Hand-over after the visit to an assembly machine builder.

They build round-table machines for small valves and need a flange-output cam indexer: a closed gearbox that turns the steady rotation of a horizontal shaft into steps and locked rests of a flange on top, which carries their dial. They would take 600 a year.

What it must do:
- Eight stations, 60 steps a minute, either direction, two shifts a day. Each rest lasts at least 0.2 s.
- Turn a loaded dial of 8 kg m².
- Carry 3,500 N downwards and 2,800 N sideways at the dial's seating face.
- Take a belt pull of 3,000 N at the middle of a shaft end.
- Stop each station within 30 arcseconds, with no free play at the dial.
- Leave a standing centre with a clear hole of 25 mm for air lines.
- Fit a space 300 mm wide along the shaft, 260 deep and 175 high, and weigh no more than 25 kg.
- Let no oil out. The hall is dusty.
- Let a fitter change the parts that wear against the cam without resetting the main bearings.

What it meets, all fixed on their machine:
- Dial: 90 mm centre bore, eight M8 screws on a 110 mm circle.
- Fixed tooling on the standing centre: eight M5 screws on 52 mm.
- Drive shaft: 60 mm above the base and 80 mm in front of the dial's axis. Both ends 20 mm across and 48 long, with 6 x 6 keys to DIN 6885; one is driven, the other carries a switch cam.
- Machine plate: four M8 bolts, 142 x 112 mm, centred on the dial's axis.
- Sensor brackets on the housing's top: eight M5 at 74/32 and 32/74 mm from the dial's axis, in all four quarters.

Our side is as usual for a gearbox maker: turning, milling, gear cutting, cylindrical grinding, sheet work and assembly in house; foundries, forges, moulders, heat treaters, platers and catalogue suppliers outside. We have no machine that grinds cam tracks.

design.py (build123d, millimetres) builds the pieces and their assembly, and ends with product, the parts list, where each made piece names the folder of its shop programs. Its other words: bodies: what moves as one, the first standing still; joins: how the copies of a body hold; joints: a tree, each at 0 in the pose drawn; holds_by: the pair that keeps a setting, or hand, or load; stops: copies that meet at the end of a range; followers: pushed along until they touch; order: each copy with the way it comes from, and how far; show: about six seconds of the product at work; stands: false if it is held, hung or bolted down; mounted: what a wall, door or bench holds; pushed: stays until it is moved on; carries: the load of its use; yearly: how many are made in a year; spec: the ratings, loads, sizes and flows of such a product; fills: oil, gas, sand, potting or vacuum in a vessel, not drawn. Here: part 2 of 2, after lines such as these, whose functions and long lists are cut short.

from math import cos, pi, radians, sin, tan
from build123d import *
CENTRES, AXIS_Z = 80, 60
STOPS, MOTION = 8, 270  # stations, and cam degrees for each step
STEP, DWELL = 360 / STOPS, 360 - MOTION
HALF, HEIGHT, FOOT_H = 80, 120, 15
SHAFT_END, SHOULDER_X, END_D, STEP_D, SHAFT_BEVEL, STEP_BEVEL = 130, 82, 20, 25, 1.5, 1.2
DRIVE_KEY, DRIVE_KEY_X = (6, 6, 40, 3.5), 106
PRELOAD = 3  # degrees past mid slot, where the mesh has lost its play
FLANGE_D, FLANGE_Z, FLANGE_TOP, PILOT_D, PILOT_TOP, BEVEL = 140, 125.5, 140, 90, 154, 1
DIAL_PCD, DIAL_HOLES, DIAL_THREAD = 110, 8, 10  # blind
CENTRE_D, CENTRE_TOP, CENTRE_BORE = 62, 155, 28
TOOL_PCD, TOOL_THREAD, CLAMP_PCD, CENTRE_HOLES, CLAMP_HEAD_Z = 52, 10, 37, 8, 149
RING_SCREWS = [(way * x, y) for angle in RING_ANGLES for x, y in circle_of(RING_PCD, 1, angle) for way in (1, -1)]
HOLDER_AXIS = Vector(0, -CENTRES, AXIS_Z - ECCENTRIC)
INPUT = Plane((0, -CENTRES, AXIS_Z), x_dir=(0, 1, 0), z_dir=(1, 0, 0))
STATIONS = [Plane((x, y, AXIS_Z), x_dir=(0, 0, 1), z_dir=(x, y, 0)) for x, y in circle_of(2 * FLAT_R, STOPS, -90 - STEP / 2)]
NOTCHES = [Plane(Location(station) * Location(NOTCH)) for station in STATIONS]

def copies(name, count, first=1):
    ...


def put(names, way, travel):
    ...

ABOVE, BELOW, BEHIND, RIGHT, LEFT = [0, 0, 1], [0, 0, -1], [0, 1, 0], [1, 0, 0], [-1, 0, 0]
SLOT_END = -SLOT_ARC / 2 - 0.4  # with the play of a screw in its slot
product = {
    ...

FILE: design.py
    "joints": [
        # Drawn with the mesh closed; the rib stops the holders at the preload, and the rest of the slots is for tolerances and wear
        {"name": "mesh", "type": "hinge", "on": "housing", "moves": "holders", "at": HOLDER_AXIS, "axis": LEFT, "range": [SLOT_END, PRELOAD],
         "holds_by": ["Holder washer-1", "Eccentric holder-1"]},
        {"name": "input", "type": "hinge", "on": "holders", "moves": "camshaft", "at": INPUT.origin, "axis": LEFT},
        {"name": "output", "type": "hinge", "on": "housing", "moves": "turret", "at": [0, 0, AXIS_Z], "axis": ABOVE},
        *[{"name": f"roller {k}", "type": "hinge", "on": "turret", "moves": f"roller {k}", "at": station.origin, "axis": station.z_dir}
          for k, station in enumerate(STATIONS, 1)],
    ],
    "stops": [
        {"joint": "mesh", "at": SLOT_END, "between": ["Eccentric holder-1", "Holder screw-1"]},
        {"joint": "mesh", "at": PRELOAD, "between": ["Cam-1", "Follower roller-1"]},
    ],
    "followers": [{"joint": "output", "between": [roller, "Cam-1"], "pushed": True} for roller in copies("Follower roller", STOPS)],
    "order": [
        {"put": ["Housing-1"]},
        {"put": ["Cam-1"], "path": [[0, CENTRES, 0], [0, 0, HEIGHT]]},
        {"group": "shaft", "steps": [{"put": ["Input shaft-1"]}, put(["Cam key-1"], BEHIND, 15)]},
        put(["@shaft"], LEFT, 220),
        put(["Locknut-1"], RIGHT, 110),  # a hook spanner holds it through the top opening, while the shaft is turned by its end
        *[step for k, way in ((1, RIGHT), (2, LEFT)) for step in (
            put([f"Input bearing cone-{k}"], way, 100),
            put([f"Holder shim-{k}"], way, 90),
            {"group": f"holder {k}", "steps": [
                {"put": [f"Eccentric holder-{k}"]}, put([f"Input bearing cup-{k}", f"Holder O-ring-{k}"], [-way[0], 0, 0], 15)]},
            put([f"@holder {k}"], way, 100),
            put(copies("Holder washer", 4, 4 * k - 3), way, 40),
            put(copies("Holder screw", 4, 4 * k - 3), way, 40),
            put([f"Input seal-{k}"], way, 85))],
        {"group": "tube", "steps": [{"put": ["Centre tube-1"]}, put(["Tube O-ring-1"], BELOW, 20)]},
        put(["@tube"], ABOVE, 130),
        put(copies("Tube screw", 8), BELOW, 30),
        put(["Turret shim-1"], ABOVE, 115),
        put(["Lower bearing cone-1"], ABOVE, 115),
        {"group": "turret", "steps": [
            {"put": ["Turret-1"]},
            *[put([f"Follower stud-{k}", f"Follower roller-{k}"], station.z_dir, 50) for k, station in enumerate(STATIONS, 1)],
            *[put([f"Set screw-{k}"], notch.z_dir, 45) for k, notch in enumerate(NOTCHES, 1)],
            put(["Lower bearing cup-1"], BELOW, 25),
            put(["Upper bearing cone-1", "Flange dowel-1"], ABOVE, 40)]},
        put(["@turret"], ABOVE, 120),
        put(["Retainer shim-1"], ABOVE, 40),
        {"group": "retainer", "steps": [{"put": ["Seal retainer-1"]}, put(["Upper bearing cup-1", "Retainer O-ring-1"], BELOW, 30)]},
        put(["@retainer"], ABOVE, 60),
        put(copies("Retainer screw", len(RING_SCREWS)), ABOVE, 40),
        # Here the holder screws are eased, the mesh is preloaded with a face spanner, and they are tightened for good
        put(["Output seal-1"], ABOVE, 30),
        put(["Output flange-1"], ABOVE, 35),
        put(copies("Flange screw", STOPS), ABOVE, 50),
        put(["Centre seal-1"], ABOVE, 20),
        {"group": "centre", "steps": [{"put": ["Centre flange-1"]}, put(["Centre O-ring-1"], BELOW, 10)]},
        put(["@centre"], ABOVE, 30),  # lead-in first, through the seal
        put(copies("Centre screw", CENTRE_HOLES), ABOVE, 35),
        {"group": "cover", "steps": [{"put": ["Access cover-1"]}, put(["Cover O-ring-1"], [0, -1, 0], 15), put(["Sight glass-1"], BEHIND, 20)]},
        put(["@cover"], BEHIND, 20),
        put(copies("Cover screw", 4), BEHIND, 25),
        put(["Breather-1", "Drain plug-1", "Grease nipple-1"], BEHIND, 30),
        put(copies("Drive key", 2), BEHIND, 15),
    ],
    "show": [{"move": {"input": 1440}, "seconds": 6, "steady": True}],
    "stands": False,
    "mounted": ["Housing-1"],
    "carries": [{"on": ["Output flange-1"], "newtons": 4100}],
    "fills": [{"in": "Housing-1", "of": "mineral oil", "litres": 0.45}, {"in": "Seal retainer-1", "of": "grease", "litres": 0.02}],
    "spec": {
        "mates": [["Input shaft-1", "keyed shaft 20"], ["Output flange-1", f"PCD {DIAL_PCD}"], ["Centre flange-1", f"PCD {TOOL_PCD}"],
                  ["Housing-1", "G1/4 port"], ["Access cover-1", "G1/2 port"]],
        "size": [2 * SHAFT_END, None, CENTRE_TOP],
        "grams": 22000,
        "work": [{"drive": "input", "by": "motor", "out": "output", "travel": STEP, "newtons": 80000, "rated": 40000}],
        "loads": [{"joint": "output", "newton_metres": 80}, {"joint": "input", "newton_metres": 40},
                  {"on": "Output flange-1", "newtons": 3200, "way": RIGHT, "at": [-PILOT_D / 2, 0, FLANGE_TOP]},
                  {"on": "Input shaft-1", "newtons": 3400, "way": BELOW, "at": [DRIVE_KEY_X, -CENTRES, AXIS_Z + END_D / 2]}],
    },
}
